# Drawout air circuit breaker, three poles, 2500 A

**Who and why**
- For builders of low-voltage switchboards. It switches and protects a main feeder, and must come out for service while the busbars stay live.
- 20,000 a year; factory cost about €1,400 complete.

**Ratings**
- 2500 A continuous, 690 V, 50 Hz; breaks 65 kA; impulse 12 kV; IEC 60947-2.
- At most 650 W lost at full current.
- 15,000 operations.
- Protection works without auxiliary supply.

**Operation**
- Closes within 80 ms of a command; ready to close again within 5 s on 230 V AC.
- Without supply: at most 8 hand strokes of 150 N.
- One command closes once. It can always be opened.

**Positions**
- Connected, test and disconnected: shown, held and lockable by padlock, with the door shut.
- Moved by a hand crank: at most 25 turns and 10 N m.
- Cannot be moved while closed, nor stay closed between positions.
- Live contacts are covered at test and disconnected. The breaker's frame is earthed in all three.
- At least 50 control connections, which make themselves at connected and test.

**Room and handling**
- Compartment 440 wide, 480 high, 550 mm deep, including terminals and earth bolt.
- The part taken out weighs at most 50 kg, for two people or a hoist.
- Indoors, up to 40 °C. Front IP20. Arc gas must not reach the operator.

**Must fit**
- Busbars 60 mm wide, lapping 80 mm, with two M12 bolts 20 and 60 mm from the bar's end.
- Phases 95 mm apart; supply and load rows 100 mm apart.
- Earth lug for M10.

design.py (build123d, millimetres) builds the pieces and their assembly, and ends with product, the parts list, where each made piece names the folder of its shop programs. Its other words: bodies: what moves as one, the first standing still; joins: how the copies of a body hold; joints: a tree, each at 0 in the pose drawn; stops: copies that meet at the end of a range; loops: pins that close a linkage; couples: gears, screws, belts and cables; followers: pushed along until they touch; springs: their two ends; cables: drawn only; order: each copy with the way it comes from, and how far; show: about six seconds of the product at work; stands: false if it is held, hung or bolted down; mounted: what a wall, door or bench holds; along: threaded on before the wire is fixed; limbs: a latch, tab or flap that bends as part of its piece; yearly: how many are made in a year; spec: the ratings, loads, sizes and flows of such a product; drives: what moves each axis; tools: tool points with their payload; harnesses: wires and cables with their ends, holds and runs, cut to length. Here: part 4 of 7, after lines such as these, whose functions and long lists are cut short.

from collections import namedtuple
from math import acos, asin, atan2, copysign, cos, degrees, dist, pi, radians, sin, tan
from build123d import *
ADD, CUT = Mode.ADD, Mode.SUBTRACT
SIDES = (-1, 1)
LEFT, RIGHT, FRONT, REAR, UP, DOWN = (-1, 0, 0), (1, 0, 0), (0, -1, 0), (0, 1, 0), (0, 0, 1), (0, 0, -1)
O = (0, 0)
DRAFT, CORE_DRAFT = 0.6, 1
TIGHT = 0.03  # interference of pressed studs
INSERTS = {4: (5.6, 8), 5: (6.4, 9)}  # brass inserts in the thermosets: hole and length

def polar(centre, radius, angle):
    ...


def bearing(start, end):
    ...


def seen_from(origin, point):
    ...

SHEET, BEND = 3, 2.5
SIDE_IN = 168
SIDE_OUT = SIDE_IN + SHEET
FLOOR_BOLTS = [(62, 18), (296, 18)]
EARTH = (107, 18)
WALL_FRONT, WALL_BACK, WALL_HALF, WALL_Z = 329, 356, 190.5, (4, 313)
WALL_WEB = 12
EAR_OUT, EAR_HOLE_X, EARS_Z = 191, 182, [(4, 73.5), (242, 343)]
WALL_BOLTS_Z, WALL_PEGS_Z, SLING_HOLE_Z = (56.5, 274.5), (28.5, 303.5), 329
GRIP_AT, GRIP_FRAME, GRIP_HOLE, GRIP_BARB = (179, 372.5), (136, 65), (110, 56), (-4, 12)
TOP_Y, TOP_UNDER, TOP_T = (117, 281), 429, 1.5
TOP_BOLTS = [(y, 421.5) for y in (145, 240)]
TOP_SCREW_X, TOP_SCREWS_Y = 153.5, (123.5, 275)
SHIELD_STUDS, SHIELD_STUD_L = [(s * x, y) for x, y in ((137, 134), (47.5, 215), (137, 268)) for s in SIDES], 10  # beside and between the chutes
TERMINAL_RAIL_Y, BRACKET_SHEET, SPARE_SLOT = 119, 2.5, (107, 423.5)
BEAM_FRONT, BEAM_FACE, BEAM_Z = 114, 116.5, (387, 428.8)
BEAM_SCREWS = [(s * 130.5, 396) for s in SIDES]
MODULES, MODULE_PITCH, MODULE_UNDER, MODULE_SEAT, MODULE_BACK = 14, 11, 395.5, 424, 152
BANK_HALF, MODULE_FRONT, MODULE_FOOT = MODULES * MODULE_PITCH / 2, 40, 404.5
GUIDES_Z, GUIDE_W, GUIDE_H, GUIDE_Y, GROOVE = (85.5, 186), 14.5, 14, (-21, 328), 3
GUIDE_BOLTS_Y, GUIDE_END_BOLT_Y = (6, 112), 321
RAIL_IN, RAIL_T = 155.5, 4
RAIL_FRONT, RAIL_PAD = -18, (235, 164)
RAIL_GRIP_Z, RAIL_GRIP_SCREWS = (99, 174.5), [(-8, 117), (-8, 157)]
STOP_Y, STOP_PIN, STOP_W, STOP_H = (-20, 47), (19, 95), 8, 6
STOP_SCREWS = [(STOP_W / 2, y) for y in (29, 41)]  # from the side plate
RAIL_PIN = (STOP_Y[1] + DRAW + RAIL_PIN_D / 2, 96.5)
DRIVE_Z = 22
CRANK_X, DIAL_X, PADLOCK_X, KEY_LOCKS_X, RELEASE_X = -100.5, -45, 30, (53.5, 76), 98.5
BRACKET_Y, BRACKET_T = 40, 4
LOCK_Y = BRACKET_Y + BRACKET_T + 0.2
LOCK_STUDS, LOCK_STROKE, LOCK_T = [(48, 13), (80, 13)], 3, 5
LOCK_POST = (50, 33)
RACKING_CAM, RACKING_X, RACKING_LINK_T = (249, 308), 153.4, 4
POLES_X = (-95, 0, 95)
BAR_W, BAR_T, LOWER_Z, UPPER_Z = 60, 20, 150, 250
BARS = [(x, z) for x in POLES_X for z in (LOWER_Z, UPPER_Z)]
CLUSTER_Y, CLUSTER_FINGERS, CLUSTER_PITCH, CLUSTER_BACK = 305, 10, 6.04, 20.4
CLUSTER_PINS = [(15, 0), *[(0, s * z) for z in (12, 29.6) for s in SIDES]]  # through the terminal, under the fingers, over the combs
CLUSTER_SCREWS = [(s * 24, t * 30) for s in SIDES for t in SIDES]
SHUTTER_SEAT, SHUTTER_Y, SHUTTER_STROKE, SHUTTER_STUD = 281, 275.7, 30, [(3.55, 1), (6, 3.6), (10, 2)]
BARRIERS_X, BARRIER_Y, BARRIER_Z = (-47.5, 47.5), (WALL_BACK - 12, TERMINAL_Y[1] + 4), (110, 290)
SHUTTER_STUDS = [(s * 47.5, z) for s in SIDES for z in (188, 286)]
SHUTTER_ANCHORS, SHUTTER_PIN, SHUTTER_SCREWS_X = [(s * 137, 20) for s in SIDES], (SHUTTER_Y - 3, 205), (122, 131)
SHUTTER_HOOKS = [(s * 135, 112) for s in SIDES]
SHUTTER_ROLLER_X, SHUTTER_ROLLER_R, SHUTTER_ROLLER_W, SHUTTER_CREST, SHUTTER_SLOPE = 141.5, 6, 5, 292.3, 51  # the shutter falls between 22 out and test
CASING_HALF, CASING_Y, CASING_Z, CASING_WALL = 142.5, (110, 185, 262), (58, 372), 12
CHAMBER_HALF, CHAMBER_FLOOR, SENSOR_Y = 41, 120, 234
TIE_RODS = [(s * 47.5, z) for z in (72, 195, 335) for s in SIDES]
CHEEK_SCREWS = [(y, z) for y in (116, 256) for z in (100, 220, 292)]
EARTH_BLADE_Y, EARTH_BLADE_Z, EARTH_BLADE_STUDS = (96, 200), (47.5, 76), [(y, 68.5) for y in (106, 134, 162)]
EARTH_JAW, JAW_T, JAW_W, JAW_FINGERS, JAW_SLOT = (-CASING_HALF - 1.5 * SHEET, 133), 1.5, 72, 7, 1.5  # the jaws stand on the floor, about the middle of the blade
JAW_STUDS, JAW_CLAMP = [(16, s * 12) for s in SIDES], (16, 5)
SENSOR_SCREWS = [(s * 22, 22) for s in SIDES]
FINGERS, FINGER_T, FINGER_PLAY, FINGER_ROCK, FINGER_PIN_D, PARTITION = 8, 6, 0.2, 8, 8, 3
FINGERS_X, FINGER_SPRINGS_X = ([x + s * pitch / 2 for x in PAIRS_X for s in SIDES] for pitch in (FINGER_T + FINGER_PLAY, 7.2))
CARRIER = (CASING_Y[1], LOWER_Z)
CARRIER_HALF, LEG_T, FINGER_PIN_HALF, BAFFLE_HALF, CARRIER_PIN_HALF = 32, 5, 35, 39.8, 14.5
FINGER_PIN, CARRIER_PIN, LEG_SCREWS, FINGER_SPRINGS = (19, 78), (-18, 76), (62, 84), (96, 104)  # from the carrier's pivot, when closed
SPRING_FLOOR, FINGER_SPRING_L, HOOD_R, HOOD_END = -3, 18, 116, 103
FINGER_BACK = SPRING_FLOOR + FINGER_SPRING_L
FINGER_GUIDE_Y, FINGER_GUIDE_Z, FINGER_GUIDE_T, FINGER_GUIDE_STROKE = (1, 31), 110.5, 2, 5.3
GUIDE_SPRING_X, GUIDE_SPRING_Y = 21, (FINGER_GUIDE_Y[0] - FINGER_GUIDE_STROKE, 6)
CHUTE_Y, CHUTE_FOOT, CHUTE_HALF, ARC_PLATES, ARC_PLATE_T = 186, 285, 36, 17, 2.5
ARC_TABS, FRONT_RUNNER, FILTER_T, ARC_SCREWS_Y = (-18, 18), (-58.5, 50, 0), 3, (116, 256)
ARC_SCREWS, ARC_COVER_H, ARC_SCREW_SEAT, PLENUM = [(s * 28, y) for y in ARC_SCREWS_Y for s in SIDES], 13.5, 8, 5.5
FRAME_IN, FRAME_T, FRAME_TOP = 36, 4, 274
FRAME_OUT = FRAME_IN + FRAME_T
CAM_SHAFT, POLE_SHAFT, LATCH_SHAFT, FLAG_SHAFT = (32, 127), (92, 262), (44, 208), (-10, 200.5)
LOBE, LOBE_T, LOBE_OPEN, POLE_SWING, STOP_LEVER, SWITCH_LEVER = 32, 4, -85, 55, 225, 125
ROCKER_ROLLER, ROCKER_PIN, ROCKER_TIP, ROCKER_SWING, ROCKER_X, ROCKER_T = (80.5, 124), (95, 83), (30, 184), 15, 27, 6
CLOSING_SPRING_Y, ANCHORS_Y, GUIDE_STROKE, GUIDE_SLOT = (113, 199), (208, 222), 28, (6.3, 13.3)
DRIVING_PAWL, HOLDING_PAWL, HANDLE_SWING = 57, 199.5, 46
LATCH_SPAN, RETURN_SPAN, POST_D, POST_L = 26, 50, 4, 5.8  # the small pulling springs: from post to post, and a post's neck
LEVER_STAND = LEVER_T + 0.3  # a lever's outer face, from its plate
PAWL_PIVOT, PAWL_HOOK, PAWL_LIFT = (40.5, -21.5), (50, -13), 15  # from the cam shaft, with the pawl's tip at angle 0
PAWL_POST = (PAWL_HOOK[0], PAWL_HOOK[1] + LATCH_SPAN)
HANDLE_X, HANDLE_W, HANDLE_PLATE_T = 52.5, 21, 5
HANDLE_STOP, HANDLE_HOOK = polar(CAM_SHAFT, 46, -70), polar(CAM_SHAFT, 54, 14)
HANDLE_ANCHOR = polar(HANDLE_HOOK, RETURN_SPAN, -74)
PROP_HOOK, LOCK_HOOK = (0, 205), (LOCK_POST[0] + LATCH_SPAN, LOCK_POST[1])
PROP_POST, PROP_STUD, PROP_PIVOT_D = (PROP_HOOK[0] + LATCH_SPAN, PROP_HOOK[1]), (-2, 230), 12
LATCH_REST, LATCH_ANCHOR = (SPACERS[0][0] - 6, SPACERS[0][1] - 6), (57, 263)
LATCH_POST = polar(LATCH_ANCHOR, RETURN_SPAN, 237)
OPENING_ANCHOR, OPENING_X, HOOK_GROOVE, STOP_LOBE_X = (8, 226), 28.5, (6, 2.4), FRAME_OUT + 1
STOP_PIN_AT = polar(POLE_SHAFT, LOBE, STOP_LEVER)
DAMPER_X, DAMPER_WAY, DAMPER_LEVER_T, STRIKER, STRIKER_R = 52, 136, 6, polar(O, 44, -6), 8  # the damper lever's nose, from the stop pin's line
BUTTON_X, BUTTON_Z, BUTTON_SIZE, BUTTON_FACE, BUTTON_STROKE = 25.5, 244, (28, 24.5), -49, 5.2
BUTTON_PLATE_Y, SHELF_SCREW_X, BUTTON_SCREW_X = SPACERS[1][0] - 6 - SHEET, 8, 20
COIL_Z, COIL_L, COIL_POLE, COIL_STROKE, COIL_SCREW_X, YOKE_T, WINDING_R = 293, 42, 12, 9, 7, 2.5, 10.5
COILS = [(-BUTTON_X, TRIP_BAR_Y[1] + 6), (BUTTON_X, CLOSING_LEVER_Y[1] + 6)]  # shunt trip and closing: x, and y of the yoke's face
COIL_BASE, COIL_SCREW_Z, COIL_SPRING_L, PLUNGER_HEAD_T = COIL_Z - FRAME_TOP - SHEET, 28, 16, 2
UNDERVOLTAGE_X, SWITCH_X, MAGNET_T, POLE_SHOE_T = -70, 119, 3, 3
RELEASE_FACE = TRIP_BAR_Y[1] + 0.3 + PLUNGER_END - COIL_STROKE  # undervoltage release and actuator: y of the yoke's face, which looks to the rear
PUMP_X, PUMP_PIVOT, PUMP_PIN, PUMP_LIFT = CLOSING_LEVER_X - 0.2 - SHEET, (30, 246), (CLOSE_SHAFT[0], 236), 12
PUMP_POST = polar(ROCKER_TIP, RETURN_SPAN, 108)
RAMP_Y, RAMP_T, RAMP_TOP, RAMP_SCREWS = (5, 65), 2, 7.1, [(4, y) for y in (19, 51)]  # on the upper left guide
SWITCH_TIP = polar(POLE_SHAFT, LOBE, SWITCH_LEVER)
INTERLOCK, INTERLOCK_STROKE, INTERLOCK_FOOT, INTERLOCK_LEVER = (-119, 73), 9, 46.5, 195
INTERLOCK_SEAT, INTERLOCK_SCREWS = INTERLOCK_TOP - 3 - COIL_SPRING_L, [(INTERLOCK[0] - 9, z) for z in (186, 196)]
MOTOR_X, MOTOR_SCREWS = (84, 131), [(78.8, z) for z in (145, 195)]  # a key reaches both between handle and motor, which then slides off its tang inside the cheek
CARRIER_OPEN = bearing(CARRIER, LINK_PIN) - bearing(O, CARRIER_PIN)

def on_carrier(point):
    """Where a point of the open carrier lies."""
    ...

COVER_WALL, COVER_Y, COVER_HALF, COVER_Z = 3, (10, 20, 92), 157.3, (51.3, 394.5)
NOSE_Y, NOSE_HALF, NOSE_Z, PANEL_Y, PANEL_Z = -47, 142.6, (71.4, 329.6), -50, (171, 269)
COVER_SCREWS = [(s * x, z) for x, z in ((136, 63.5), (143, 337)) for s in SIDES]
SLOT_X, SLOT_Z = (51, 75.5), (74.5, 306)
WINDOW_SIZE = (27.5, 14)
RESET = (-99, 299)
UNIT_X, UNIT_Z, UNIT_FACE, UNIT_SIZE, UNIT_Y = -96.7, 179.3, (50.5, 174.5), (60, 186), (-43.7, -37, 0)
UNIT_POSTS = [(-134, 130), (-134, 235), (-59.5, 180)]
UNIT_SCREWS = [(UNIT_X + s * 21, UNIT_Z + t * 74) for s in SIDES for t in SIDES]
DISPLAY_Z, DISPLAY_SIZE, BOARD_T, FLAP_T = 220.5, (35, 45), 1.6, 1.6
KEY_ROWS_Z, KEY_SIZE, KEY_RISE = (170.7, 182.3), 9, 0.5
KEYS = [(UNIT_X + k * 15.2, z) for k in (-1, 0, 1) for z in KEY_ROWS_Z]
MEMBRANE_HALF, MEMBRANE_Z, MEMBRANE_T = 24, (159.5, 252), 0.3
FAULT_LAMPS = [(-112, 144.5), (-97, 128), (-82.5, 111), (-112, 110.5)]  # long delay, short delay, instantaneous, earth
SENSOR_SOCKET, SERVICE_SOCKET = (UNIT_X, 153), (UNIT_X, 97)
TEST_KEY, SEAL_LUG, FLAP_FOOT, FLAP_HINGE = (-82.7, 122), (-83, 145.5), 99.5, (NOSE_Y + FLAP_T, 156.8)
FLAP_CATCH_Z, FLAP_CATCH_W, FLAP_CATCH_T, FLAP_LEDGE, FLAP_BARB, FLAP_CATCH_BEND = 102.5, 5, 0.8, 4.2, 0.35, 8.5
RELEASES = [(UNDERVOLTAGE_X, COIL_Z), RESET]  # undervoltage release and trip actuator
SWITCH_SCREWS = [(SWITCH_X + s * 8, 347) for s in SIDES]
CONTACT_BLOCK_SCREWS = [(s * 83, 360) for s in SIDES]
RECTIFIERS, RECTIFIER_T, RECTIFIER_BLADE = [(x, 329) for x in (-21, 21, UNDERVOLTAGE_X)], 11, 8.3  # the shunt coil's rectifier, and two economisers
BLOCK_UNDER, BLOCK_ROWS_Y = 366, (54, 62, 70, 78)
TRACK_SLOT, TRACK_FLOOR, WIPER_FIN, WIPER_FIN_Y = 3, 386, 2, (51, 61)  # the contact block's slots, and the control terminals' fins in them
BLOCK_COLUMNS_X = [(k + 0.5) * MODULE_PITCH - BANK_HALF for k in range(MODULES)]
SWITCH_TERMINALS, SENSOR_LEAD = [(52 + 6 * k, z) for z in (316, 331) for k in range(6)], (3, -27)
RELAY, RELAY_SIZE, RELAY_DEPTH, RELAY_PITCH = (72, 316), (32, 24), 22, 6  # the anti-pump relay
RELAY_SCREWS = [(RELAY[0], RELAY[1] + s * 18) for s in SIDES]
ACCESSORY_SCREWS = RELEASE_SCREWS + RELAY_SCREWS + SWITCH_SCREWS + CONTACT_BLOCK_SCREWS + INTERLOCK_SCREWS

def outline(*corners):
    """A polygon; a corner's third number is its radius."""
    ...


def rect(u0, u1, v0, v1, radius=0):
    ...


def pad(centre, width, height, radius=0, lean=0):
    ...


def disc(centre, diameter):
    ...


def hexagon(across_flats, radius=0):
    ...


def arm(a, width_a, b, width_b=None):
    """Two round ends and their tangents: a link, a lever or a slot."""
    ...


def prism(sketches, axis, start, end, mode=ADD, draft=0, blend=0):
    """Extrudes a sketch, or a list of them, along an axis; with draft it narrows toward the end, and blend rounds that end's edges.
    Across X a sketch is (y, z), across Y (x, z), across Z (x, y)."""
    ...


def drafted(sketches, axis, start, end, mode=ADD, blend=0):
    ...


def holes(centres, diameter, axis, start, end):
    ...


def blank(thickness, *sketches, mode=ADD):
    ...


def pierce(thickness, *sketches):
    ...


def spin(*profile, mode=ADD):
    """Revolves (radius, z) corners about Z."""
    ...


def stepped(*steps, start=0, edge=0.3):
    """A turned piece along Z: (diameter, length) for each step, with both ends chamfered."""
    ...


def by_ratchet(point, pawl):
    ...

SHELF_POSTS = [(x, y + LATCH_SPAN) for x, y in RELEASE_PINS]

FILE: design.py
def make_economiser():
    """Bought: a potted block with four blade terminals, for one coil"""
    with BuildPart() as part:
        blank(RECTIFIER_T, pad(O, 28.5, 28.5, 3))
        blank(2 * RECTIFIER_T, *[pad((s * RECTIFIER_BLADE, t * RECTIFIER_BLADE), 6.3, 0.8) for s in SIDES for t in SIDES])
        pierce(RECTIFIER_T, disc(O, 5))
    return part.part


def make_anti_pump_relay():
    """Bought. Its terminals, from the left: break, coil, common, make, coil"""
    face, (x, z) = CASING_Y[0], RELAY
    with BuildPart() as part:
        prism(pad(RELAY, *RELAY_SIZE, 1.5), "Y", face - RELAY_DEPTH, face)
        prism(arm(RELAY_SCREWS[0], 11, RELAY_SCREWS[1]), "Y", face - 4, face)
        holes(RELAY_SCREWS, 4.5, "Y", face - 4, face)
        holes([(x + k * RELAY_PITCH, z) for k in range(-2, 3)], 4, "Y", face - RELAY_DEPTH, face - RELAY_DEPTH + 9)
    return part.part


def make_tie_mount():
    """Bought: a pad with a bridge for a cable tie. The wires lie along X."""
    with BuildPart() as part:
        blank(1.2, pad(O, 12.5, 12.5, 1.5))
        blank(4, pad(O, 8, 4))
        prism(rect(-1.8, 1.8, 1.2, 2.8), "Y", -2, 2, CUT)
    return part.part


def make_gear_motor():
    """Bought: gearbox with freewheel and cut-off switch, and the motor standing on it."""
    face = CASING_Y[0]
    with BuildPart() as part:
        prism(outline((-10, 88, 25), (face, 88), (face, 190), (-10, 190, 4)), "X", *MOTOR_X)
        prism(disc((sum(MOTOR_X) / 2, 16), 46), "Z", 190, 272)
        prism(disc((sum(MOTOR_X) / 2, 16), 20), "Z", 272, 278)
        prism(rect(71, 96, 135, 203), "Y", face - 4, face)
        holes(MOTOR_SCREWS, 5.5, "Y", face - 4, face)
        holes([CAM_SHAFT], 22.1, "X", MOTOR_X[0], 104)
    return part.part


def make_gear_motor_output():
    with BuildPart() as part:
        stepped((22, 23.9))
        pierce(11, pad(O, 12.2, 6.05))
    return part.part


def make_reset_button():
    with BuildPart() as part:
        spin((0, 0), (4.4, 0, 1.5), (4.55, 13), (2.12, 13), (2.02, 3), (0, 3))
    return part.part


def make_auxiliary_switch():
    face = CASING_Y[0]
    with BuildPart() as part:
        prism(pad((SWITCH_X, 322.5), 30, 35, 2), "Y", 45, face)
        prism(pad((SWITCH_X, 345), 30, 16), "Y", face - 4, face)
        holes(SWITCH_SCREWS, 4.5, "Y", face - 4, face)
        holes(SWITCH_TERMINALS, 3, "X", SWITCH_X - 15, SWITCH_X - 6)
        holes([(SWITCH_X, SWITCH_TIP[0])], 8.1, "Z", 300, SWITCH_TIP[1] + 9 + 30)
    return part.part


def make_switch_plunger():
    with BuildPart() as part:
        stepped((8, 28), edge=1)
    return part.part

def make_control_contact_block():
    """Bought: two ribs for each control terminal, with a track on each flank, on which the wipers run from connected to test; spring terminals underneath.
    The tracks begin 4.5 down in slots 3 wide, so no finger reaches them where they stand out at test."""
    face, top, half = CASING_Y[0], MODULE_UNDER - 1, BANK_HALF + 2
    ribs_x, rib = [x + s * MODULE_PITCH / 4 for x in BLOCK_COLUMNS_X for s in SIDES], (MODULE_PITCH / 2 - TRACK_SLOT) / 2
    with BuildPart() as part:
        prism(outline((48, BLOCK_UNDER), (86, BLOCK_UNDER), (96, 354), (face, 354), (face, TRACK_FLOOR), (48, TRACK_FLOOR)), "X", 1 - BANK_HALF, BANK_HALF - 1)
        prism(rect(-half, half, 48, face), "Z", TRACK_FLOOR - 2, top)
        wall = [(half - 1.5, 50), (half - 1.5, face - 4), (half - 0.5, face)]
        prism(outline(*wall, *[(-x, y) for x, y in wall[::-1]]), "Z", TRACK_FLOOR, top, CUT)
        prism([outline((x - rib, 50), (x + rib, 50), (x + rib, face - 4), (x + 0.3, face), (x - 0.3, face), (x - rib, face - 4)) for x in ribs_x], "Z", TRACK_FLOOR, top)
        prism(rect(-89, 89, 354, 366), "Y", face - 4, face)
        holes(CONTACT_BLOCK_SCREWS, 4.5, "Y", face - 4, face)
        holes([(x, y) for x in BLOCK_COLUMNS_X for y in BLOCK_ROWS_Y], 3, "Z", BLOCK_UNDER, BLOCK_UNDER + 9)
    return part.part


# ================================================================ cover and trip unit
def flag_window(side, grow=0):
    """The window's outline about its own middle: round at its outer end."""
    u, v = WINDOW_SIZE[0] / 2 + grow, WINDOW_SIZE[1] / 2 + grow
    return outline((-side * u, -v, 0.5), (side * u, -v, 4), (side * u, v, 4), (-side * u, v, 0.5))


def cover_reliefs(mode):
    """Where the cover's skirt gives way to the cheeks and to the control terminals."""
    _, rim, back = COVER_Y
    prism(outline((rim, 40), (rim, 286), (back + 1, 288), (back + 1, 40)), "X", -160, 160, mode)
    drafted(rect(-BANK_HALF - 4, BANK_HALF + 4, 385, 400), "Y", back, 85, mode)
    drafted(rect(-BANK_HALF - 2.8, BANK_HALF + 2.8, 385, 400), "Y", back, 46, mode)


def handle_slot(mode):
    (left, right), (foot, top) = SLOT_X, SLOT_Z
    prism(outline((left, foot), (right, foot), (right, top), (left, top, 7)), "Y", PANEL_Y, COVER_Y[1], mode, CORE_DRAFT)


def make_front_cover():
    wall, (face, rim, back) = COVER_WALL, COVER_Y
    (slot0, slot1), (slot_foot, slot_top) = SLOT_X, SLOT_Z

    def shell(inset):
        half = [(147.3 - inset, COVER_Z[0] + inset, 6 - inset), (147.3 - inset, 194 + inset), (152.8 - inset, 194 + inset), (152.8 - inset, 282 + inset),
                (COVER_HALF - inset, 282 + inset), (COVER_HALF - inset, COVER_Z[1] - inset, 6 - inset)]
        return outline(*half, *[(-c[0], *c[1:]) for c in half[::-1]])

    def nose(inset):
        return rect(inset - NOSE_HALF, NOSE_HALF - inset, NOSE_Z[0] + inset, NOSE_Z[1] - inset, 3 if inset else 3.5)

    with BuildPart() as part:
        drafted(shell(0), "Y", back, face)
        fillet(part.faces().sort_by(Axis.Y)[0].edges(), 1.2)
        drafted(nose(0), "Y", face, NOSE_Y)
        fillet(part.faces().sort_by(Axis.Y)[0].edges(), 1.2)
        fillet(part.faces().filter_by(Axis.Y).sort_by(Axis.Y)[1].inner_wires()[0].edges(), 1)
        # The raised band runs out toward the right edge; a lower panel stands just proud
        prism(outline((-66.5, NOSE_Y + 1), (-66, PANEL_Y), (105, PANEL_Y, 300), (140, NOSE_Y - 0.5), (140, NOSE_Y + 1)), "Z", *PANEL_Z)
        prism(rect(-66.3, slot0 + 3, 76, PANEL_Z[0] + 3, 2), "Y", NOSE_Y + 1, NOSE_Y - 0.5)
        prism(rect(-53, slot0 + 10, 188.5, 260.5, 8), "Y", PANEL_Y, PANEL_Y + 1, CUT)
        prism(pad((0, 220), 80, 0.8), "Y", PANEL_Y, PANEL_Y + 1.5, CUT)
        # Shallow strips join the two buttons and the two windows
        prism([pad((0, z), 2 * BUTTON_X, height) for z, height in ((BUTTON_Z, BUTTON_SIZE[1]), (FLAG_SHAFT[1], WINDOW_SIZE[1] - 0.5))], "Y", PANEL_Y, PANEL_Y + 1.4, CUT)
        prism(pad((-69.3, 200), 0.8, 270), "Y", NOSE_Y, NOSE_Y + 0.5, CUT)
        prism(shell(wall), "Y", back, face + wall, CUT, CORE_DRAFT, blend=1.2)
        prism(nose(wall), "Y", face + wall, NOSE_Y + wall, CUT, CORE_DRAFT, blend=1.5)
        prism(outline((-63, NOSE_Y + wall), (-63, PANEL_Y + wall), (108, PANEL_Y + wall), (137, NOSE_Y + wall)), "Z", PANEL_Z[0] + wall, PANEL_Z[1] - wall, CUT)
        prism(rect(-54, slot0, 187.5, 261.5, 8), "Y", PANEL_Y + wall, PANEL_Y + wall + 1)
        cover_reliefs(CUT)
        # The handle's slot, with a finger recess at its top
        drafted(outline((slot0 - 2.8, slot_foot - 2), (slot1 + 2.8, slot_foot - 2), (slot1 + 2.8, slot_top + 2.8), (slot0 - 2.8, slot_top + 2.8, 8)), "Y", NOSE_Y, -25)
        prism(outline((slot0 + 1, slot_foot - 2), (slot1 + 3.6, slot_foot - 2), (slot1 + 3.6, slot_top), (slot1 - 3, slot_top), (slot1 - 3, slot_foot + 3), (slot0 + 1, slot_foot + 3)),
              "Y", NOSE_Y, rim, draft=CORE_DRAFT)
        drafted(rect(70, 93.5, 269.5, slot_top + 2.5, 8), "Y", NOSE_Y + 1, NOSE_Y + 12.5)
        handle_slot(CUT)
        drafted(rect(62, 91, 272, slot_top - 0.3, 6), "Y", NOSE_Y, NOSE_Y + 10, CUT, blend=3)
        # Screw wells; the upper ones are open to the side
        for x, z in COVER_SCREWS[:2]:
            drafted(disc((x, z), 15.6), "Y", face + 1, rim)
            drafted(disc((x, z), 12), "Y", face, rim - wall, CUT)
        for s, (x, z) in zip(SIDES, COVER_SCREWS[2:]):
            drafted(outline((x - s * 9.5, z - 9.5, 9), (s * 155.5, z - 9.5), (s * 155.5, z + 9.5), (x - s * 9.5, z + 9.5, 9)), "Y", face + 1, rim)
            drafted(arm((x, z), 13.5, (x + s * 30, z)), "Y", face, rim - wall, CUT)
        holes(COVER_SCREWS, 5.5, "Y", face, rim)
        # Openings
        drafted(pad((UNIT_X, UNIT_Z), UNIT_FACE[0] + 1, UNIT_FACE[1] + 1), "Y", NOSE_Y, NOSE_Y + wall, CUT)
        holes([RESET], 11.5, "Y", NOSE_Y, NOSE_Y + wall)  # the button never rubs, which would hold the trip actuator back
        prism(disc(RESET, 13), "Y", NOSE_Y, NOSE_Y + 1.8, CUT, draft=45)
        for s in SIDES:
            drafted(pad((s * BUTTON_X, BUTTON_Z), BUTTON_SIZE[0] + 0.7, BUTTON_SIZE[1] + 0.7, 1), "Y", PANEL_Y, NOSE_Y + wall, CUT)
            drafted(Pos(s * BUTTON_X, FLAG_SHAFT[1]) * flag_window(s), "Y", PANEL_Y, NOSE_Y + wall, CUT)
    return part.part


def make_flag_window():
    with BuildPart() as part:
        prism(flag_window(1, 2.5), "Z", -1.2, 0)
        blank(1.5, flag_window(1, -0.1))
    return part.part


KNUCKLES_X = [UNIT_X + k * 15 for k in (-1, 0, 1)]
CATCH_WINDOW = pad((UNIT_X, FLAP_CATCH_Z + 0.85), FLAP_CATCH_W + 0.6, 1.8)
DISPLAY_WINDOW = pad((UNIT_X, DISPLAY_Z), DISPLAY_SIZE[0] + 0.6, DISPLAY_SIZE[1] + 0.6, 0.6)


def membrane(room=0):
    return rect(UNIT_X - MEMBRANE_HALF - room, UNIT_X + MEMBRANE_HALF + room, MEMBRANE_Z[0] - room, MEMBRANE_Z[1] + room, 1 + room)


def make_trip_unit_front():
    shoulder, split, _ = UNIT_Y
    centre, (width, height) = (UNIT_X, UNIT_Z), UNIT_FACE
    with BuildPart() as part:
        drafted(pad(centre, *UNIT_SIZE, 3), "Y", split, shoulder)
        drafted(pad(centre, width, height, 0.5), "Y", shoulder, NOSE_Y)
        drafted(pad(centre, UNIT_SIZE[0] - 4, UNIT_SIZE[1] - 4, 1), "Y", split, shoulder + 1.5, CUT)
        prism(rect(UNIT_X - 23, UNIT_X + 23, 162, 264, 1), "Y", shoulder + 1.5, NOSE_Y + 2, CUT)
        prism([rect(UNIT_X - 23, UNIT_X + 23, 93.5, 152, 1), *[rect(UNIT_X + x - 2, UNIT_X + x + 2, 150, 164) for x in (-21, -7.5, 7.5, 21)]], "Y", shoulder + 1.5, NOSE_Y + FLAP_T + 2, CUT)
        prism(rect(UNIT_X - 4, UNIT_X + 4, FLAP_CATCH_Z - 1.5, FLAP_CATCH_Z), "Y", shoulder, FLAP_HINGE[0] + FLAP_LEDGE)  # ledge and window for the flap's catch
        prism(CATCH_WINDOW, "Y", NOSE_Y, split, CUT)
        for screw in UNIT_SCREWS:
            drafted(disc(screw, 6.5), "Y", NOSE_Y + 1.8, split - BOARD_T)
        holes(UNIT_SCREWS, 2.3, "Y", NOSE_Y + 2.8, split)
        # Seat of the flap, its hinge and the lug for a seal
        prism(rect(UNIT_X - 26, UNIT_X + 26, FLAP_FOOT - 0.3, FLAP_HINGE[1] - 1.5), "Y", NOSE_Y, NOSE_Y + FLAP_T, CUT)
        for x in KNUCKLES_X:
            prism(pad((x, FLAP_HINGE[1] - 0.6), 6.4, 4.8), "Y", NOSE_Y, NOSE_Y + 3.2, CUT)
        for s in SIDES:
            holes([FLAP_HINGE], 1.1, "X", UNIT_X + s * 15, UNIT_X + s * 26)
        prism(pad(SEAL_LUG, 2, 5), "Y", NOSE_Y + FLAP_T, NOSE_Y - 1.5)
        prism(membrane(0.2), "Y", NOSE_Y, NOSE_Y + MEMBRANE_T, CUT)
        holes(KEYS, 5, "Y", NOSE_Y, split)  # for the switches' stems
        holes([TEST_KEY], 4.4, "Y", NOSE_Y, split)
        holes(FAULT_LAMPS, 1.6, "Y", NOSE_Y, shoulder + 1.5)
        prism(DISPLAY_WINDOW, "Y", NOSE_Y, split, CUT)
        for s in SIDES:  # the rating strip's two slots and its screw recess
            prism(pad((UNIT_X + s * 8.2, 94.3), 2, 8), "Y", NOSE_Y, NOSE_Y + 2.5, CUT)
        holes([(UNIT_X, 91.5)], 6, "Y", NOSE_Y, NOSE_Y + 2.5)
    return part.part


UNIT_WELLS = [arm((x, z), 7, (x + copysign(14, x - UNIT_X), z)) for x, z in UNIT_SCREWS]  # open to the side


def make_trip_unit_case():
    _, split, back = UNIT_Y
    with BuildPart() as part:
        drafted(pad((UNIT_X, UNIT_Z), UNIT_SIZE[0] + 0.6, UNIT_SIZE[1] + 0.6, 3), "Y", back, split)
        for x, z in UNIT_POSTS:
            prism(arm((x, z), 10, (UNIT_X, z), 24), "Y", back - 3, back)
        drafted(pad((UNIT_X, UNIT_Z), UNIT_SIZE[0] - 4, UNIT_SIZE[1] - 4, 2), "Y", split, back - 2, CUT, blend=1)
        for screw in UNIT_SCREWS:
            wall = UNIT_X + copysign(UNIT_SIZE[0] / 2 - 1, screw[0] - UNIT_X)
            drafted([disc(screw, 10.5), rect(screw[0], wall, screw[1] - 5.1, screw[1] + 5.1)], "Y", back - 1, split)
        drafted(UNIT_WELLS, "Y", back, split + 2.7, CUT)
        drafted([pad((UNIT_X + s * 26.5, z), 5, 1.9) for s in SIDES for z in (135, 176.5, 215)], "Y", back - 1, split)  # ribs behind the board's edges
        holes(UNIT_SCREWS, 3.2, "Y", split, back)
        holes(UNIT_POSTS, 5.3, "Y", back - 3, back)
        prism([pad(SENSOR_SOCKET, 42, 22, 3), pad(SERVICE_SOCKET, 24, 14, 3)], "Y", back - 2, back, CUT)  # ways in for the plugs
    return part.part


def make_trip_board():
    with BuildPart() as part:
        blank(BOARD_T, pad(O, UNIT_SIZE[0] - 6, UNIT_SIZE[1] - 6, 2))
        pierce(BOARD_T, *[disc(seen_from((UNIT_X, UNIT_Z), p), 3.2) for p in UNIT_SCREWS])
    return part.part


BOARD_FACE = UNIT_Y[1] - BOARD_T


def make_display():
    with BuildPart() as part:
        blank(6, pad(O, DISPLAY_SIZE[0] + 5, DISPLAY_SIZE[1] + 7))
        blank(BOARD_FACE - NOSE_Y - 0.2, pad(O, *DISPLAY_SIZE))
    return part.part


def key_shape(key, inset):
    """The outer keys are rounded squares; the middle ones are shields that point up and down."""
    (x, z), half = key, KEY_SIZE / 2 - inset
    if x != UNIT_X:
        return pad(key, 2 * half, 2 * half, 2.2 - inset)
    way, point = copysign(1, z - sum(KEY_ROWS_Z) / 2), KEY_SIZE / 2 + 1.2 - inset / cos(radians(45))
    side = [(half, -half, 2.2 - inset), (half, point - half, 3.5 - inset)]
    return outline(*[(x + u, z + way * v, radius) for u, v, radius in (*side, (0, point, 3 - inset), *[(-u, v, radius) for u, v, radius in side[::-1]])])


def key_pillows(z, inset, mode=ADD):
    prism([key_shape(key, inset) for key in KEYS], "Z", z, z + KEY_RISE, mode, draft=45)


KEY_WALL = MEMBRANE_T * tan(radians(45 / 2))  # a pillow's hollow is so much narrower at its foot


def make_keypad():
    """A flat polyester membrane with a window for the display. Each key is a low embossed pillow, which gives until it presses the switch behind it."""
    with BuildPart() as part:
        blank(MEMBRANE_T, membrane())
        pierce(MEMBRANE_T, DISPLAY_WINDOW)
        key_pillows(MEMBRANE_T, 0)
        key_pillows(0, KEY_WALL, CUT)
    return part.part


def make_tactile_switch(height):
    with BuildPart() as part:
        blank(3.2, pad(O, 6, 6))
        blank(height, disc(O, 4))
    return part.part


def make_trip_unit_flap():
    """Clear, over the fault lamps and test key. The origin is on its hinge."""
    face, ledge, under = -FLAP_T, FLAP_LEDGE, FLAP_CATCH_Z - FLAP_HINGE[1]
    with BuildPart() as part:
        prism(rect(-25, 25, FLAP_FOOT - FLAP_HINGE[1], -2.2, 0.5), "Y", face, 0)
        # The catch slopes both ways, so that a pull opens it
        prism(outline((0, under), (ledge, under), (ledge + FLAP_BARB, under - FLAP_BARB), (ledge + 0.6, under - FLAP_BARB), (ledge + 1.4, under),
                      (ledge + 1.4, under + FLAP_CATCH_T - 0.1), (0, under + FLAP_CATCH_T)), "X", -FLAP_CATCH_W / 2, FLAP_CATCH_W / 2)
        for x in KNUCKLES_X:
            prism(disc(O, 3.2), "X", x - UNIT_X - 3, x - UNIT_X + 3)
            prism(rect(face, 0, -3, 0), "X", x - UNIT_X - 3, x - UNIT_X + 3)
        for s in SIDES:
            holes([O], 1.1, "X", s * 9, s * 25)
        holes([(SEAL_LUG[0] - UNIT_X, SEAL_LUG[1] - FLAP_HINGE[1])], 7.5, "Y", face, 1)
    return part.part


def post(length):
    """A hexagon standoff, M5 male below and female above."""
    with BuildPart() as part:
        stepped((5, 6.5), (3.8, 2.5), start=-8, edge=0.5)
        blank(length, hexagon(8))
        holes([O], 5, "Z", length - 12, length)
    return part.part


def make_cover_post():
    return post(CASING_Y[0] - COVER_Y[1])


def make_trip_unit_post():
    return post(CASING_Y[0] - UNIT_Y[2])


# ================================================================ springs, as fitted
def ring(outer, inner, length):
    with BuildPart() as part:
        blank(length, disc(O, outer))
        pierce(length, disc(O, inner))
    return part.part


def coil_spring(spring):
    """The room that its coils fill."""
    return ring(spring.outer, spring.outer - 2 * spring.wire, spring.fitted)


def pulling_spring(spring):
    """The room that its coils fill, and an open hook at each end."""
    radius, middle = (spring.outer - spring.wire) / 2, spring.fitted / 2
    with BuildPart() as part:
        with BuildLine(Plane.XZ) as hook:
            Line((-radius, 2 * radius), (-radius, radius))
            CenterArc((0, radius), radius, 180, 90)
            CenterArc((0, radius), radius, 270, 100)
        with BuildSketch(Plane(hook.wire() @ 0, z_dir=hook.wire() % 0)) as section:
            Circle(0.49 * spring.wire)
        sweep(section.sketch, hook.wire())
        split(bisect_by=Plane.XY.offset(-0.2))  # the hook's crown
        prism(disc(O, spring.outer) - disc(O, spring.outer - 2 * spring.wire), "Z", 2 * radius - spring.wire / 2, middle)
        mirror(about=Plane.XY.offset(middle))
    return part.part


BUTTON_SPRING_L = BUTTON_PLATE_Y - BUTTON_FACE - 3

# A spring that is shorter free than fitted pulls, and has hooks
Spring = namedtuple("Spring", "outer wire coils free fitted")
CLOSING_SPRING = Spring(42, 7, 8.5, 121, CLOSING_SPRING_Y[1] - CLOSING_SPRING_Y[0])
OPENING_SPRING = Spring(14, 1.8, 19, 59, dist(OPENING_ANCHOR, STOP_PIN_AT) + HOOK_GROOVE[0] + 1.8)
FINGER_SPRING = Spring(5, 0.9, 11, 20.5, FINGER_SPRING_L)  # two press a closed tip with 98 N
RESET_SPRING = Spring(6, 0.8, 33, 37, RETURN_SPAN + POST_D + 0.8)  # 300 to 500 N mm on the trip latch
GUIDE_SPRING = Spring(2.2, 0.25, 14, 12, GUIDE_SPRING_Y[1] - GUIDE_SPRING_Y[0])
LATCH_SPRING, RETURN_SPRING, SHUTTER_SPRING = (Spring(5.5, 0.6, coils, free, span + POST_D + 0.6) for coils, free, span in (
    (24, 25, LATCH_SPAN), (48, 39, RETURN_SPAN), (70, 52, dist(SHUTTER_ANCHORS[0], SHUTTER_HOOKS[0]))))
BUTTON_SPRING = Spring(9, 0.6, 4, 16, BUTTON_SPRING_L)
RELEASE_SPRING = Spring(13, 0.9, 10, 50, BRACKET_Y - SHEET - 1.05)
COIL_SPRING = Spring(12, 0.7, 5, 22, COIL_SPRING_L)
TRIP_SPRING = Spring(13, 0.9, 3.5, 24, COIL_SPRING_L - COIL_STROKE)


def make_closing_spring():
    return coil_spring(CLOSING_SPRING)


def make_opening_spring():
    return pulling_spring(OPENING_SPRING)


def make_finger_spring():
    return coil_spring(FINGER_SPRING)


def make_latch_spring():
    return pulling_spring(LATCH_SPRING)


def make_release_spring():
    return coil_spring(RELEASE_SPRING)


def make_return_spring():
    return pulling_spring(RETURN_SPRING)


def make_reset_spring():
    return pulling_spring(RESET_SPRING)


def make_shutter_spring():
    return pulling_spring(SHUTTER_SPRING)


def make_button_spring():
    return coil_spring(BUTTON_SPRING)


def make_coil_spring():
    return coil_spring(COIL_SPRING)


def make_guide_spring():
    return coil_spring(GUIDE_SPRING)


def make_trip_spring():
    return coil_spring(TRIP_SPRING)


# ================================================================ standard parts
HEXAGONS = {4: (7, 2.8, 3.2), 5: (8, 3.5, 4.7), 6: (10, 4, 5.2), 8: (13, 5.3, 6.8), 10: (16, 6.4, 8.4)}  # across flats, head, nut
WASHERS = {4: (9, 4.3, 0.8), 5: (10, 5.3, 1), 6: (12, 6.4, 1.6), 8: (16, 8.4, 1.6), 10: (20, 10.5, 2)}
LOCK_WASHERS = {4: (7.6, 4.1, 0.9), 5: (9.2, 5.1, 1.2), 6: (11.8, 6.1, 1.6), 8: (14.8, 8.1, 2), 10: (18.1, 10.2, 2.2)}
PAN_HEADS = {2.9: (5.5, 2.4), 3: (5.6, 2.4), 4: (8, 3.1), 5: (9.5, 3.7)}
BUTTON_HEADS = {3: (5.7, 1.65, 2), 5: (9.5, 2.75, 3), 6: (10.5, 3.3, 4)}
CAP_HEADS = {4: (7, 3), 5: (8.5, 4), 6: (10, 5)}
CLINCH_STUDS, THIN_NUT = {"Jaw stud": 20, "Blade stud": 12}, 3  # the earth blade's studs and nuts pass inside the rail when the breaker is lifted off
E_CLIPS = {3.2: (7, 0.6), 4: (9, 0.7), 6: (12, 0.7), 8: (16, 1), 9: (18.5, 1.1), 12: (23, 1.3)}


def shank(diameter, length):
    spin((0, -length), (0.4 * diameter, -length), (diameter / 2, 0.1 * diameter - length), (diameter / 2, 0), (0, 0))


def chamfered_hexagon(across_flats, height):
    r = across_flats / 2
    blank(height, hexagon(across_flats))
    spin((0, 0), (r - 0.05, 0), (1.2 * r, 0.16 * r), (1.2 * r, height - 0.16 * r), (r - 0.05, height), (0, height), mode=Mode.INTERSECT)


def make_hex_bolt(diameter, length):
    with BuildPart() as part:
        chamfered_hexagon(*HEXAGONS[diameter][:2])
        shank(diameter, length)
    return part.part


def make_threaded_rod(diameter, length):
    with BuildPart() as part:
        shank(diameter, length)
    return part.part


def make_nut(diameter, height=None):
    across_flats, height = HEXAGONS[diameter][0], height or HEXAGONS[diameter][2]
    with BuildPart() as part:
        chamfered_hexagon(across_flats, height)
        pierce(height, disc(O, diameter))
    return part.part


def make_washer(diameter):
    return ring(*WASHERS[diameter])


def make_lock_washer(diameter):
    return ring(*LOCK_WASHERS[diameter])


def make_pan_screw(diameter, length):
    across, height = PAN_HEADS[diameter]
    with BuildPart() as part:
        spin((0, 0), (across / 2, 0), (across / 2, height, 0.55 * height), (0, height))
        for lean in (0, 90):
            prism(pad(O, 0.55 * across, 0.13 * across, lean=lean), "Z", 0.4 * height, height, CUT)
        shank(diameter, length)
    return part.part


def make_button_screw(diameter, length):
    across, height, key = BUTTON_HEADS[diameter]
    with BuildPart() as part:
        spin((0, 0), (across / 2, 0), (across / 2, height, 0.85 * height), (0, height))
        prism(hexagon(key), "Z", 0.35 * height, height, CUT)
        shank(diameter, length)
    return part.part


def make_cap_screw(diameter, length):
    across, key = CAP_HEADS[diameter]
    with BuildPart() as part:
        spin((0, 0), (across / 2, 0), (across / 2, diameter, 0.5), (0, diameter))
        prism(hexagon(key), "Z", 0.45 * diameter, diameter, CUT)
        shank(diameter, length)
    return part.part


def make_countersunk_screw(diameter, length):
    with BuildPart() as part:
        spin((0, 0), (1.12 * diameter, 0), (0, -1.12 * diameter))
        shank(diameter, length)
        prism(hexagon(2), "Z", -1.2, 0, CUT)
    return part.part


def make_dowel(diameter, length):
    with BuildPart() as part:
        stepped((diameter, length), edge=0.08 * diameter)
    return part.part


def make_e_clip(groove):
    """Open toward its own -X."""
    across, thickness = E_CLIPS[groove]
    with BuildPart() as part:
        blank(thickness, disc(O, across))
        pierce(thickness, disc(O, groove), rect(-across, 0, -0.42 * groove, 0.42 * groove))
    return part.part


def make_bush():
    """A flanged bronze bush 16 x 20; Z = 0 is under the flange."""
    with BuildPart() as part:
        stepped((24, 1.5), (20 + TIGHT, SHEET), start=-1.5)
        holes([O], 16, "Z", -1.5, SHEET)
    return part.part


def make_insert(diameter):
    """Z = 0 is the moulding's face."""
    hole, length = INSERTS[diameter]
    with BuildPart() as part:
        stepped((hole + TIGHT, length), start=-length)
        holes([O], diameter, "Z", -length, 0)
    return part.part


def make_weld_stud():
    """M4. Z = 0 is the face of its flange, which is welded to a sheet."""
    with BuildPart() as part:
        stepped((5.5, 0.8), (4, SHIELD_STUD_L - 0.8), edge=0.1)
    return part.part


def make_clinch_stud(length):
    """M6, pressed flush into a sheet. Z = 0 is its head."""
    with BuildPart() as part:
        stepped((6 + TIGHT, SHEET), (6, length - SHEET))
    return part.part


# ================================================================ where the copies stand
def at(origin, way=UP, x_dir=None):
    return Location(Plane(origin, x_dir=x_dir, z_dir=way))


def on_x(x, place=O, turn=0):
    """A piece whose XY is the side view."""
    return at((x, *place), RIGHT, (0, *polar(O, 1, turn)))


def on_y(y, place=O):
    """A piece whose XY is the front view, with Z to the front."""
    return at((place[0], y, place[1]), FRONT, RIGHT)


def to_rear(y, place):
    return at((place[0], y, place[1]), REAR, LEFT)


def both(inner, thickness, place=O, turn=0, middle=0):
    """A flat piece, left and right."""
    return [on_x(middle - inner - thickness, place, turn), on_x(middle + inner, place, turn)]


def outward(x, *places):
    return [at((s * x, *p), (s, 0, 0), REAR) for s in SIDES for p in places]


def inward(x, *places):
    return [at((s * x, *p), (-s, 0, 0), UP) for s in SIDES for p in places]


def clips(half, place, came_from, middle=0):
    return both(half + 0.02, 0.7, place, came_from, middle)


def hooked(spring, first, second, axis):
    """The two ends of a spring that is hooked round two parallel posts, and the way across its hooks."""
    middle, pull = (Vector(first) + Vector(second)) / 2, (Vector(second) - Vector(first)).normalized()
    return *[tuple(middle + pull * s * spring.fitted / 2) for s in SIDES], Vector(axis).cross(pull)


def stretch(spring, x, first, second):
    return hooked(spring, (x, *first), (x, *second), RIGHT)


def stretch_across(spring, y, *posts):
    return hooked(spring, *[(x, y, z) for x, z in posts], REAR)


def pawl_spring(x, pawl):
    return stretch(LATCH_SPRING, x, by_ratchet(PAWL_POST, pawl), by_ratchet(PAWL_HOOK, pawl))


HERE = [Location()]
POLES = (1, 2, 3)
FINGER_PLACES = [(FINGERS * (n - 1) + k, n, x + u) for n, x in zip(POLES, POLES_X) for k, u in enumerate(FINGERS_X, 1)]  # number, pole and x
PLATE_X = HANDLE_X - HANDLE_PLATE_T
ON_POST = POST_L / 2  # a small spring's axis, from the face that its post stands on
LEVER_X = FRAME_OUT + LEVER_STAND

# Each spring: its two bodies and its two ends
SPRINGS = {
    "Closing spring": [("breaker", "spring guide", *[(0, y, ROCKER_PIN[1]) for y in CLOSING_SPRING_Y[::-1]])],
    "Opening spring": [("breaker", "pole shaft", *stretch(OPENING_SPRING, s * OPENING_X, OPENING_ANCHOR, STOP_PIN_AT)) for s in SIDES],
    "Finger spring": [(f"carrier {n}", f"finger {k}", *[(POLES_X[n - 1] + u, *on_carrier((y, z))) for y in (SPRING_FLOOR, FINGER_BACK)])
                      for (k, n, _), u in zip(FINGER_PLACES, 3 * FINGER_SPRINGS_X) for z in FINGER_SPRINGS],
    "Guide spring": [(f"carrier {n}", f"finger guide {n}", *[(x + s * GUIDE_SPRING_X, *on_carrier((y, FINGER_GUIDE_Z + FINGER_GUIDE_T / 2))) for y in GUIDE_SPRING_Y])
                     for n, x in zip(POLES, POLES_X) for s in SIDES],
    "Latch spring": [("cradle", "lock bar", *stretch_across(LATCH_SPRING, LOCK_Y + LOCK_T + ON_POST, LOCK_POST, LOCK_HOOK)),
                     ("breaker", "prop", *stretch(LATCH_SPRING, -LEVER_X - ON_POST, PROP_POST, PROP_HOOK)),
                     ("breaker", "holding pawl", *pawl_spring(LEVER_X + ON_POST, HOLDING_PAWL)),
                     ("handle", "driving pawl", *pawl_spring(HANDLE_X + ON_POST, DRIVING_PAWL)),
                     *[("breaker", shaft, *hooked(LATCH_SPRING, *[(x, y - u, FRAME_TOP - ON_POST) for u in (0, LATCH_SPAN)], UP))
                       for shaft, (x, y) in zip(("trip shaft", "closing shaft"), SHELF_POSTS)]],
    "Reset spring": [("breaker", "trip latch", *stretch(RESET_SPRING, 4.3 + ON_POST, LATCH_ANCHOR, LATCH_POST))],
    "Return spring": [("breaker", "handle", *stretch(RETURN_SPRING, PLATE_X - ON_POST, HANDLE_ANCHOR, HANDLE_HOOK)),
                      ("rocker", "anti-pump lever", *stretch(RETURN_SPRING, PUMP_X - ON_POST, ROCKER_TIP, PUMP_POST))],
    "Shutter spring": [("cradle", "shutter", *stretch_across(SHUTTER_SPRING, SHUTTER_Y - ON_POST, *posts)) for posts in zip(SHUTTER_ANCHORS, SHUTTER_HOOKS)],
    "Release spring": [("cradle", "release button", *[(RELEASE_X, BRACKET_Y - u, DRIVE_Z) for u in (0, RELEASE_SPRING.fitted)])],
    "Button spring": [("breaker", button, *[(s * BUTTON_X, BUTTON_PLATE_Y - u, BUTTON_Z) for u in (0, BUTTON_SPRING_L)]) for s, button in zip(SIDES, ("open button", "close button"))],
    "Trip spring": [("breaker", plunger, *[(x, RELEASE_FACE - COIL_L - u, z) for u in (0, TRIP_SPRING.fitted)]) for plunger, (x, z) in zip(("undervoltage plunger", "reset button"), RELEASES)],
    "Coil spring": [("breaker", plunger, *[(x, y + COIL_L + u, COIL_Z) for u in (0, COIL_SPRING_L)]) for plunger, (x, y) in zip(("shunt plunger", "closing plunger"), COILS)]
    + [("breaker", "interlock rod", *[(*INTERLOCK, INTERLOCK_SEAT + u) for u in (0, COIL_SPRING_L)])],
}

BOLTS_M5 = [*[(GUIDE_END_BOLT_Y, z) for z in GUIDES_Z], *FLOOR_BOLTS, *TOP_BOLTS]
BOLTS_M6 = [*[(y, z) for y in GUIDE_BOLTS_Y for z in GUIDES_Z], RAIL_PAD]
WALL_BOLTS = [(s * EAR_HOLE_X, z) for s in SIDES for z in WALL_BOLTS_Z]
EAR_FACE = WALL_FRONT - SHEET
CLUSTERS = [Location((x, CLUSTER_Y, z)) for x, z in BARS]
COMBS = [c * at((0, 0, s * CLUSTER_BACK), (0, 0, s), (s, 0, 0)) for c in CLUSTERS for s in SIDES]
CARRIERS = [Location((x, *CARRIER), (CARRIER_OPEN, 0, 0)) for x in POLES_X]
CONTACT_FINGERS = [c * on_x(u - FINGER_T / 2, FINGER_PIN, -FINGER_ROCK) for c in CARRIERS for u in FINGERS_X]
CHUTES = [Location((x, CHUTE_Y, CHUTE_FOOT)) for x in POLES_X]
COIL_PLACES = [to_rear(y, (x, COIL_Z)) for x, y in COILS]
UNDERVOLTAGE, ACTUATOR = (at((x, RELEASE_FACE, z), FRONT, LEFT) for x, z in RELEASES)
PULLED_IN, ROD_CLIP = Location((0, 0, -COIL_STROKE)), at((0, 0, -0.62), UP, REAR)
PLUNGERS = [*COIL_PLACES, UNDERVOLTAGE * PULLED_IN, ACTUATOR * PULLED_IN]
OUTER_POLES_X = POLES_X[::2]
CHEEK_OUT = CASING_HALF + SHEET
FEELER_X, RAMP = -CHEEK_OUT - LEVER_STAND, Location((-SIDE_IN, 0, GUIDES_Z[1] + GUIDE_H / 2))
JAWS, JAW_STACK = Location((*EARTH_JAW, SHEET)), 2 * JAW_T + JAW_CLAMP[1]
DAMPER = at((DAMPER_X, *polar(polar(POLE_SHAFT, dist(O, STRIKER), STOP_LEVER + bearing(O, STRIKER)), STRIKER_R, DAMPER_WAY)), (0, *polar(O, 1, DAMPER_WAY)), RIGHT)


def under_pole(y):
    """A place on the drafted roof of the left tunnel."""
    lean = DRAFT if y < CASING_Y[1] else -DRAFT
    return Location((POLES_X[0] + 14, CASING_Y[1], CHAMBER_FLOOR - 10), (lean, 0, 0)) * at((0, y - CASING_Y[1], 0), DOWN, FRONT)


TIE_MOUNTS = [*[to_rear(CASING_Y[2], (x, 87)) for x in BARRIERS_X[::-1]], under_pole(228), under_pole(128),
              *[at((x, 48, 374), FRONT, RIGHT) for x in (66, 0)], *[at((-CASING_HALF, 32, z), RIGHT, UP) for z in (160, 210)]]


def rim_seats(y):
    """A casing's inserts for the arc covers and the cheeks."""
    return [(5, UP, (x + u, y, CASING_Z[1])) for x in POLES_X for u, _ in ARC_SCREWS[:2]] + [(5, way, (way[0] * CASING_HALF, *p)) for way in (LEFT, RIGHT) for p in CHEEK_SCREWS if p[0] == y]

# Each moulding's inserts: thread, the way it faces, and its mouth
INSERT_SEATS = {
    "Rear wall-1": [(4, FRONT, (x, SHUTTER_SEAT, z)) for x, z in SHUTTER_STUDS + SHUTTER_ANCHORS],
    "Rear casing-1": [(4, REAR, (x + u, SENSOR_Y, LOWER_Z + v)) for x in POLES_X for u, v in SENSOR_SCREWS] + rim_seats(ARC_SCREWS_Y[1]),
    "Front casing-1": [(d, FRONT, (x, CASING_Y[0], z)) for d, seats in ((4, ACCESSORY_SCREWS + RECTIFIERS), (5, COVER_SCREWS + UNIT_POSTS + MOTOR_SCREWS)) for x, z in seats]
    + rim_seats(ARC_SCREWS_Y[0]),
    **{f"Contact carrier-{n}": [(5, way, (x + way[0] * CARRIER_HALF, *on_carrier((0, z)))) for way in (LEFT, RIGHT) for z in LEG_SCREWS] for n, x in zip(POLES, POLES_X)},
}


def on_tie_rods(height):
    """The upper two in front, where the others end in the mechanism's feet, and all six behind."""
    return [on_y(CASING_Y[0] - height, p) for p in TIE_RODS[4:]] + [to_rear(CASING_Y[2] + height, p) for p in TIE_RODS]


def on_earth_bolt(*heights):
    return [at((-SIDE_OUT - h, *EARTH), LEFT, REAR) for h in heights]


def on_jaw_studs(height):
    return [JAWS * Location((*p, height)) for p in JAW_STUDS]


def on_blade_studs(height):
    return [at((-CHEEK_OUT - height, *p), LEFT, REAR) for p in EARTH_BLADE_STUDS]


AT = {
    "Floor": HERE, "Side plate left": HERE, "Side plate right": HERE, "Top bracket left": HERE, "Top bracket right": HERE, "Terminal beam": HERE,
    "Rear wall": HERE, "Rail grip left": HERE, "Rail grip right": HERE, "Fascia": HERE, "Drive bracket": HERE, "Racking nut": HERE, "Rack": HERE,
    "Guide": [at((s * SIDE_IN, 0, z), (0, 0, -s), (-s, 0, 0)) for s in SIDES for z in GUIDES_Z],
    "Trip ramp": [RAMP],
    "Ramp screw": [RAMP * Location((*p, RAMP_T)) for p in RAMP_SCREWS],
    "Rail": both(RAIL_IN, RAIL_T),
    "Rail pin": outward(RAIL_IN, RAIL_PIN),
    "Rail stop": [Location((x, 0, GUIDES_Z[0] + GUIDE_H / 2)) for x in (-SIDE_IN, SIDE_IN - STOP_W)],
    "Rail stop screw": [at((s * (SIDE_IN - u), y, GUIDES_Z[0] - GUIDE_H / 2), DOWN) for s in SIDES for u, y in STOP_SCREWS],
    "Rail stop pin": inward(SIDE_OUT, STOP_PIN),
    "Rail pad": inward(SIDE_IN, RAIL_PAD),
    "Rail grip screw": inward(RAIL_IN, *RAIL_GRIP_SCREWS),
    "Side grip": [at((s * SIDE_OUT, *GRIP_AT), (s, 0, 0), (0, s, 0)) for s in SIDES],
    "Washer M5": outward(SIDE_OUT, *BOLTS_M5),
    "Lock washer M5": outward(SIDE_OUT + 1, *BOLTS_M5),
    "Bolt M5": outward(SIDE_OUT + 2.2, *BOLTS_M5),
    "Washer M6": outward(SIDE_OUT, *BOLTS_M6) + on_tie_rods(0),
    "Lock washer M6": outward(SIDE_OUT + 1.6, *BOLTS_M6),
    "Bolt M6": outward(SIDE_OUT + 3.2, *BOLTS_M6),
    "Washer M8": outward(SIDE_OUT, RACKING_CAM) + [on_y(EAR_FACE, p) for p in WALL_BOLTS] + [to_rear(WALL_FRONT + WALL_WEB, p) for p in WALL_BOLTS],
    "Lock washer M8": outward(SIDE_OUT + 1.6, RACKING_CAM) + [on_y(EAR_FACE - 1.6, p) for p in WALL_BOLTS],
    "Pivot bolt": outward(SIDE_OUT + 3.6, RACKING_CAM),
    "Wall nut": [on_y(EAR_FACE - 3.6, p) for p in WALL_BOLTS],
    "Wall bolt": [to_rear(WALL_FRONT + WALL_WEB + 1.6, p) for p in WALL_BOLTS],
    "Earth bolt": [on_x(SHEET + 2 - SIDE_IN, EARTH)],
    "Washer M10": on_earth_bolt(-2 * SHEET - 2, 0, 12.6, 14.6),
    "Lock washer M10": on_earth_bolt(2),
    "Earth nut": on_earth_bolt(4.2, 16.6),
    "Top plate": [at((0, 0, TOP_UNDER), UP, RIGHT)],
    "Arc shield": [at((0, 0, TOP_UNDER - SHEET), UP, RIGHT)],
    **{name: [at((*stud, TOP_UNDER - under), DOWN) for stud in SHIELD_STUDS] for name, under in (
        ("Shield stud", 0), ("Washer M4", SHEET), ("Lock washer M4", SHEET + WASHERS[4][2]), ("Shield nut", SHEET + WASHERS[4][2] + LOCK_WASHERS[4][2]))},
    "Top screw": [at((s * TOP_SCREW_X, y, TOP_UNDER + TOP_T)) for s in SIDES for y in TOP_SCREWS_Y],
    "Terminal rail": [on_y(TERMINAL_RAIL_Y + SHEET)],
    "Beam screw": [on_y(BEAM_FACE, p) for p in BEAM_SCREWS],
    "Control terminal": [Location(((k + 0.5) * MODULE_PITCH - BANK_HALF, 0, 0)) for k in range(MODULES)],
    "Marker strip": HERE,
    "Phase barrier": [on_x(x - SHEET / 2) for x in BARRIERS_X],
    "Terminal": CLUSTERS,
    "Cluster carrier": CLUSTERS,
    "Cluster finger": [c * on_x((k - CLUSTER_FINGERS / 2) * CLUSTER_PITCH, O, turn) for c in CLUSTERS for turn in (0, 180) for k in range(CLUSTER_FINGERS)],
    "Cluster pin": [c * on_x(-35, p) for c in CLUSTERS for p in CLUSTER_PINS],
    "Comb spring": COMBS,
    "Cluster screw": [to_rear(WALL_FRONT + WALL_WEB, (x + u, z + v)) for x, z in BARS for u, v in CLUSTER_SCREWS],
    "Fixed shutter": [on_y(SHUTTER_SEAT)],
    "Moving shutter": [on_y(SHUTTER_Y + SHEET)],
    "Shutter stud": [on_y(SHUTTER_SEAT - 2, p) for p in SHUTTER_STUDS],
    "Anchor nut": [on_y(SHUTTER_SEAT, p) for p in SHUTTER_ANCHORS],
    "Anchor screw": [on_y(SHUTTER_Y - POST_L, p) for p in SHUTTER_ANCHORS],
    "Shutter pin": outward(SHUTTER_SCREWS_X[0], SHUTTER_PIN),
    "Shutter roller": outward(SHUTTER_ROLLER_X, SHUTTER_PIN),
    "Shutter screw": [to_rear(SHUTTER_Y + SHEET, (s * x, SHUTTER_PIN[1])) for s in SIDES for x in SHUTTER_SCREWS_X],
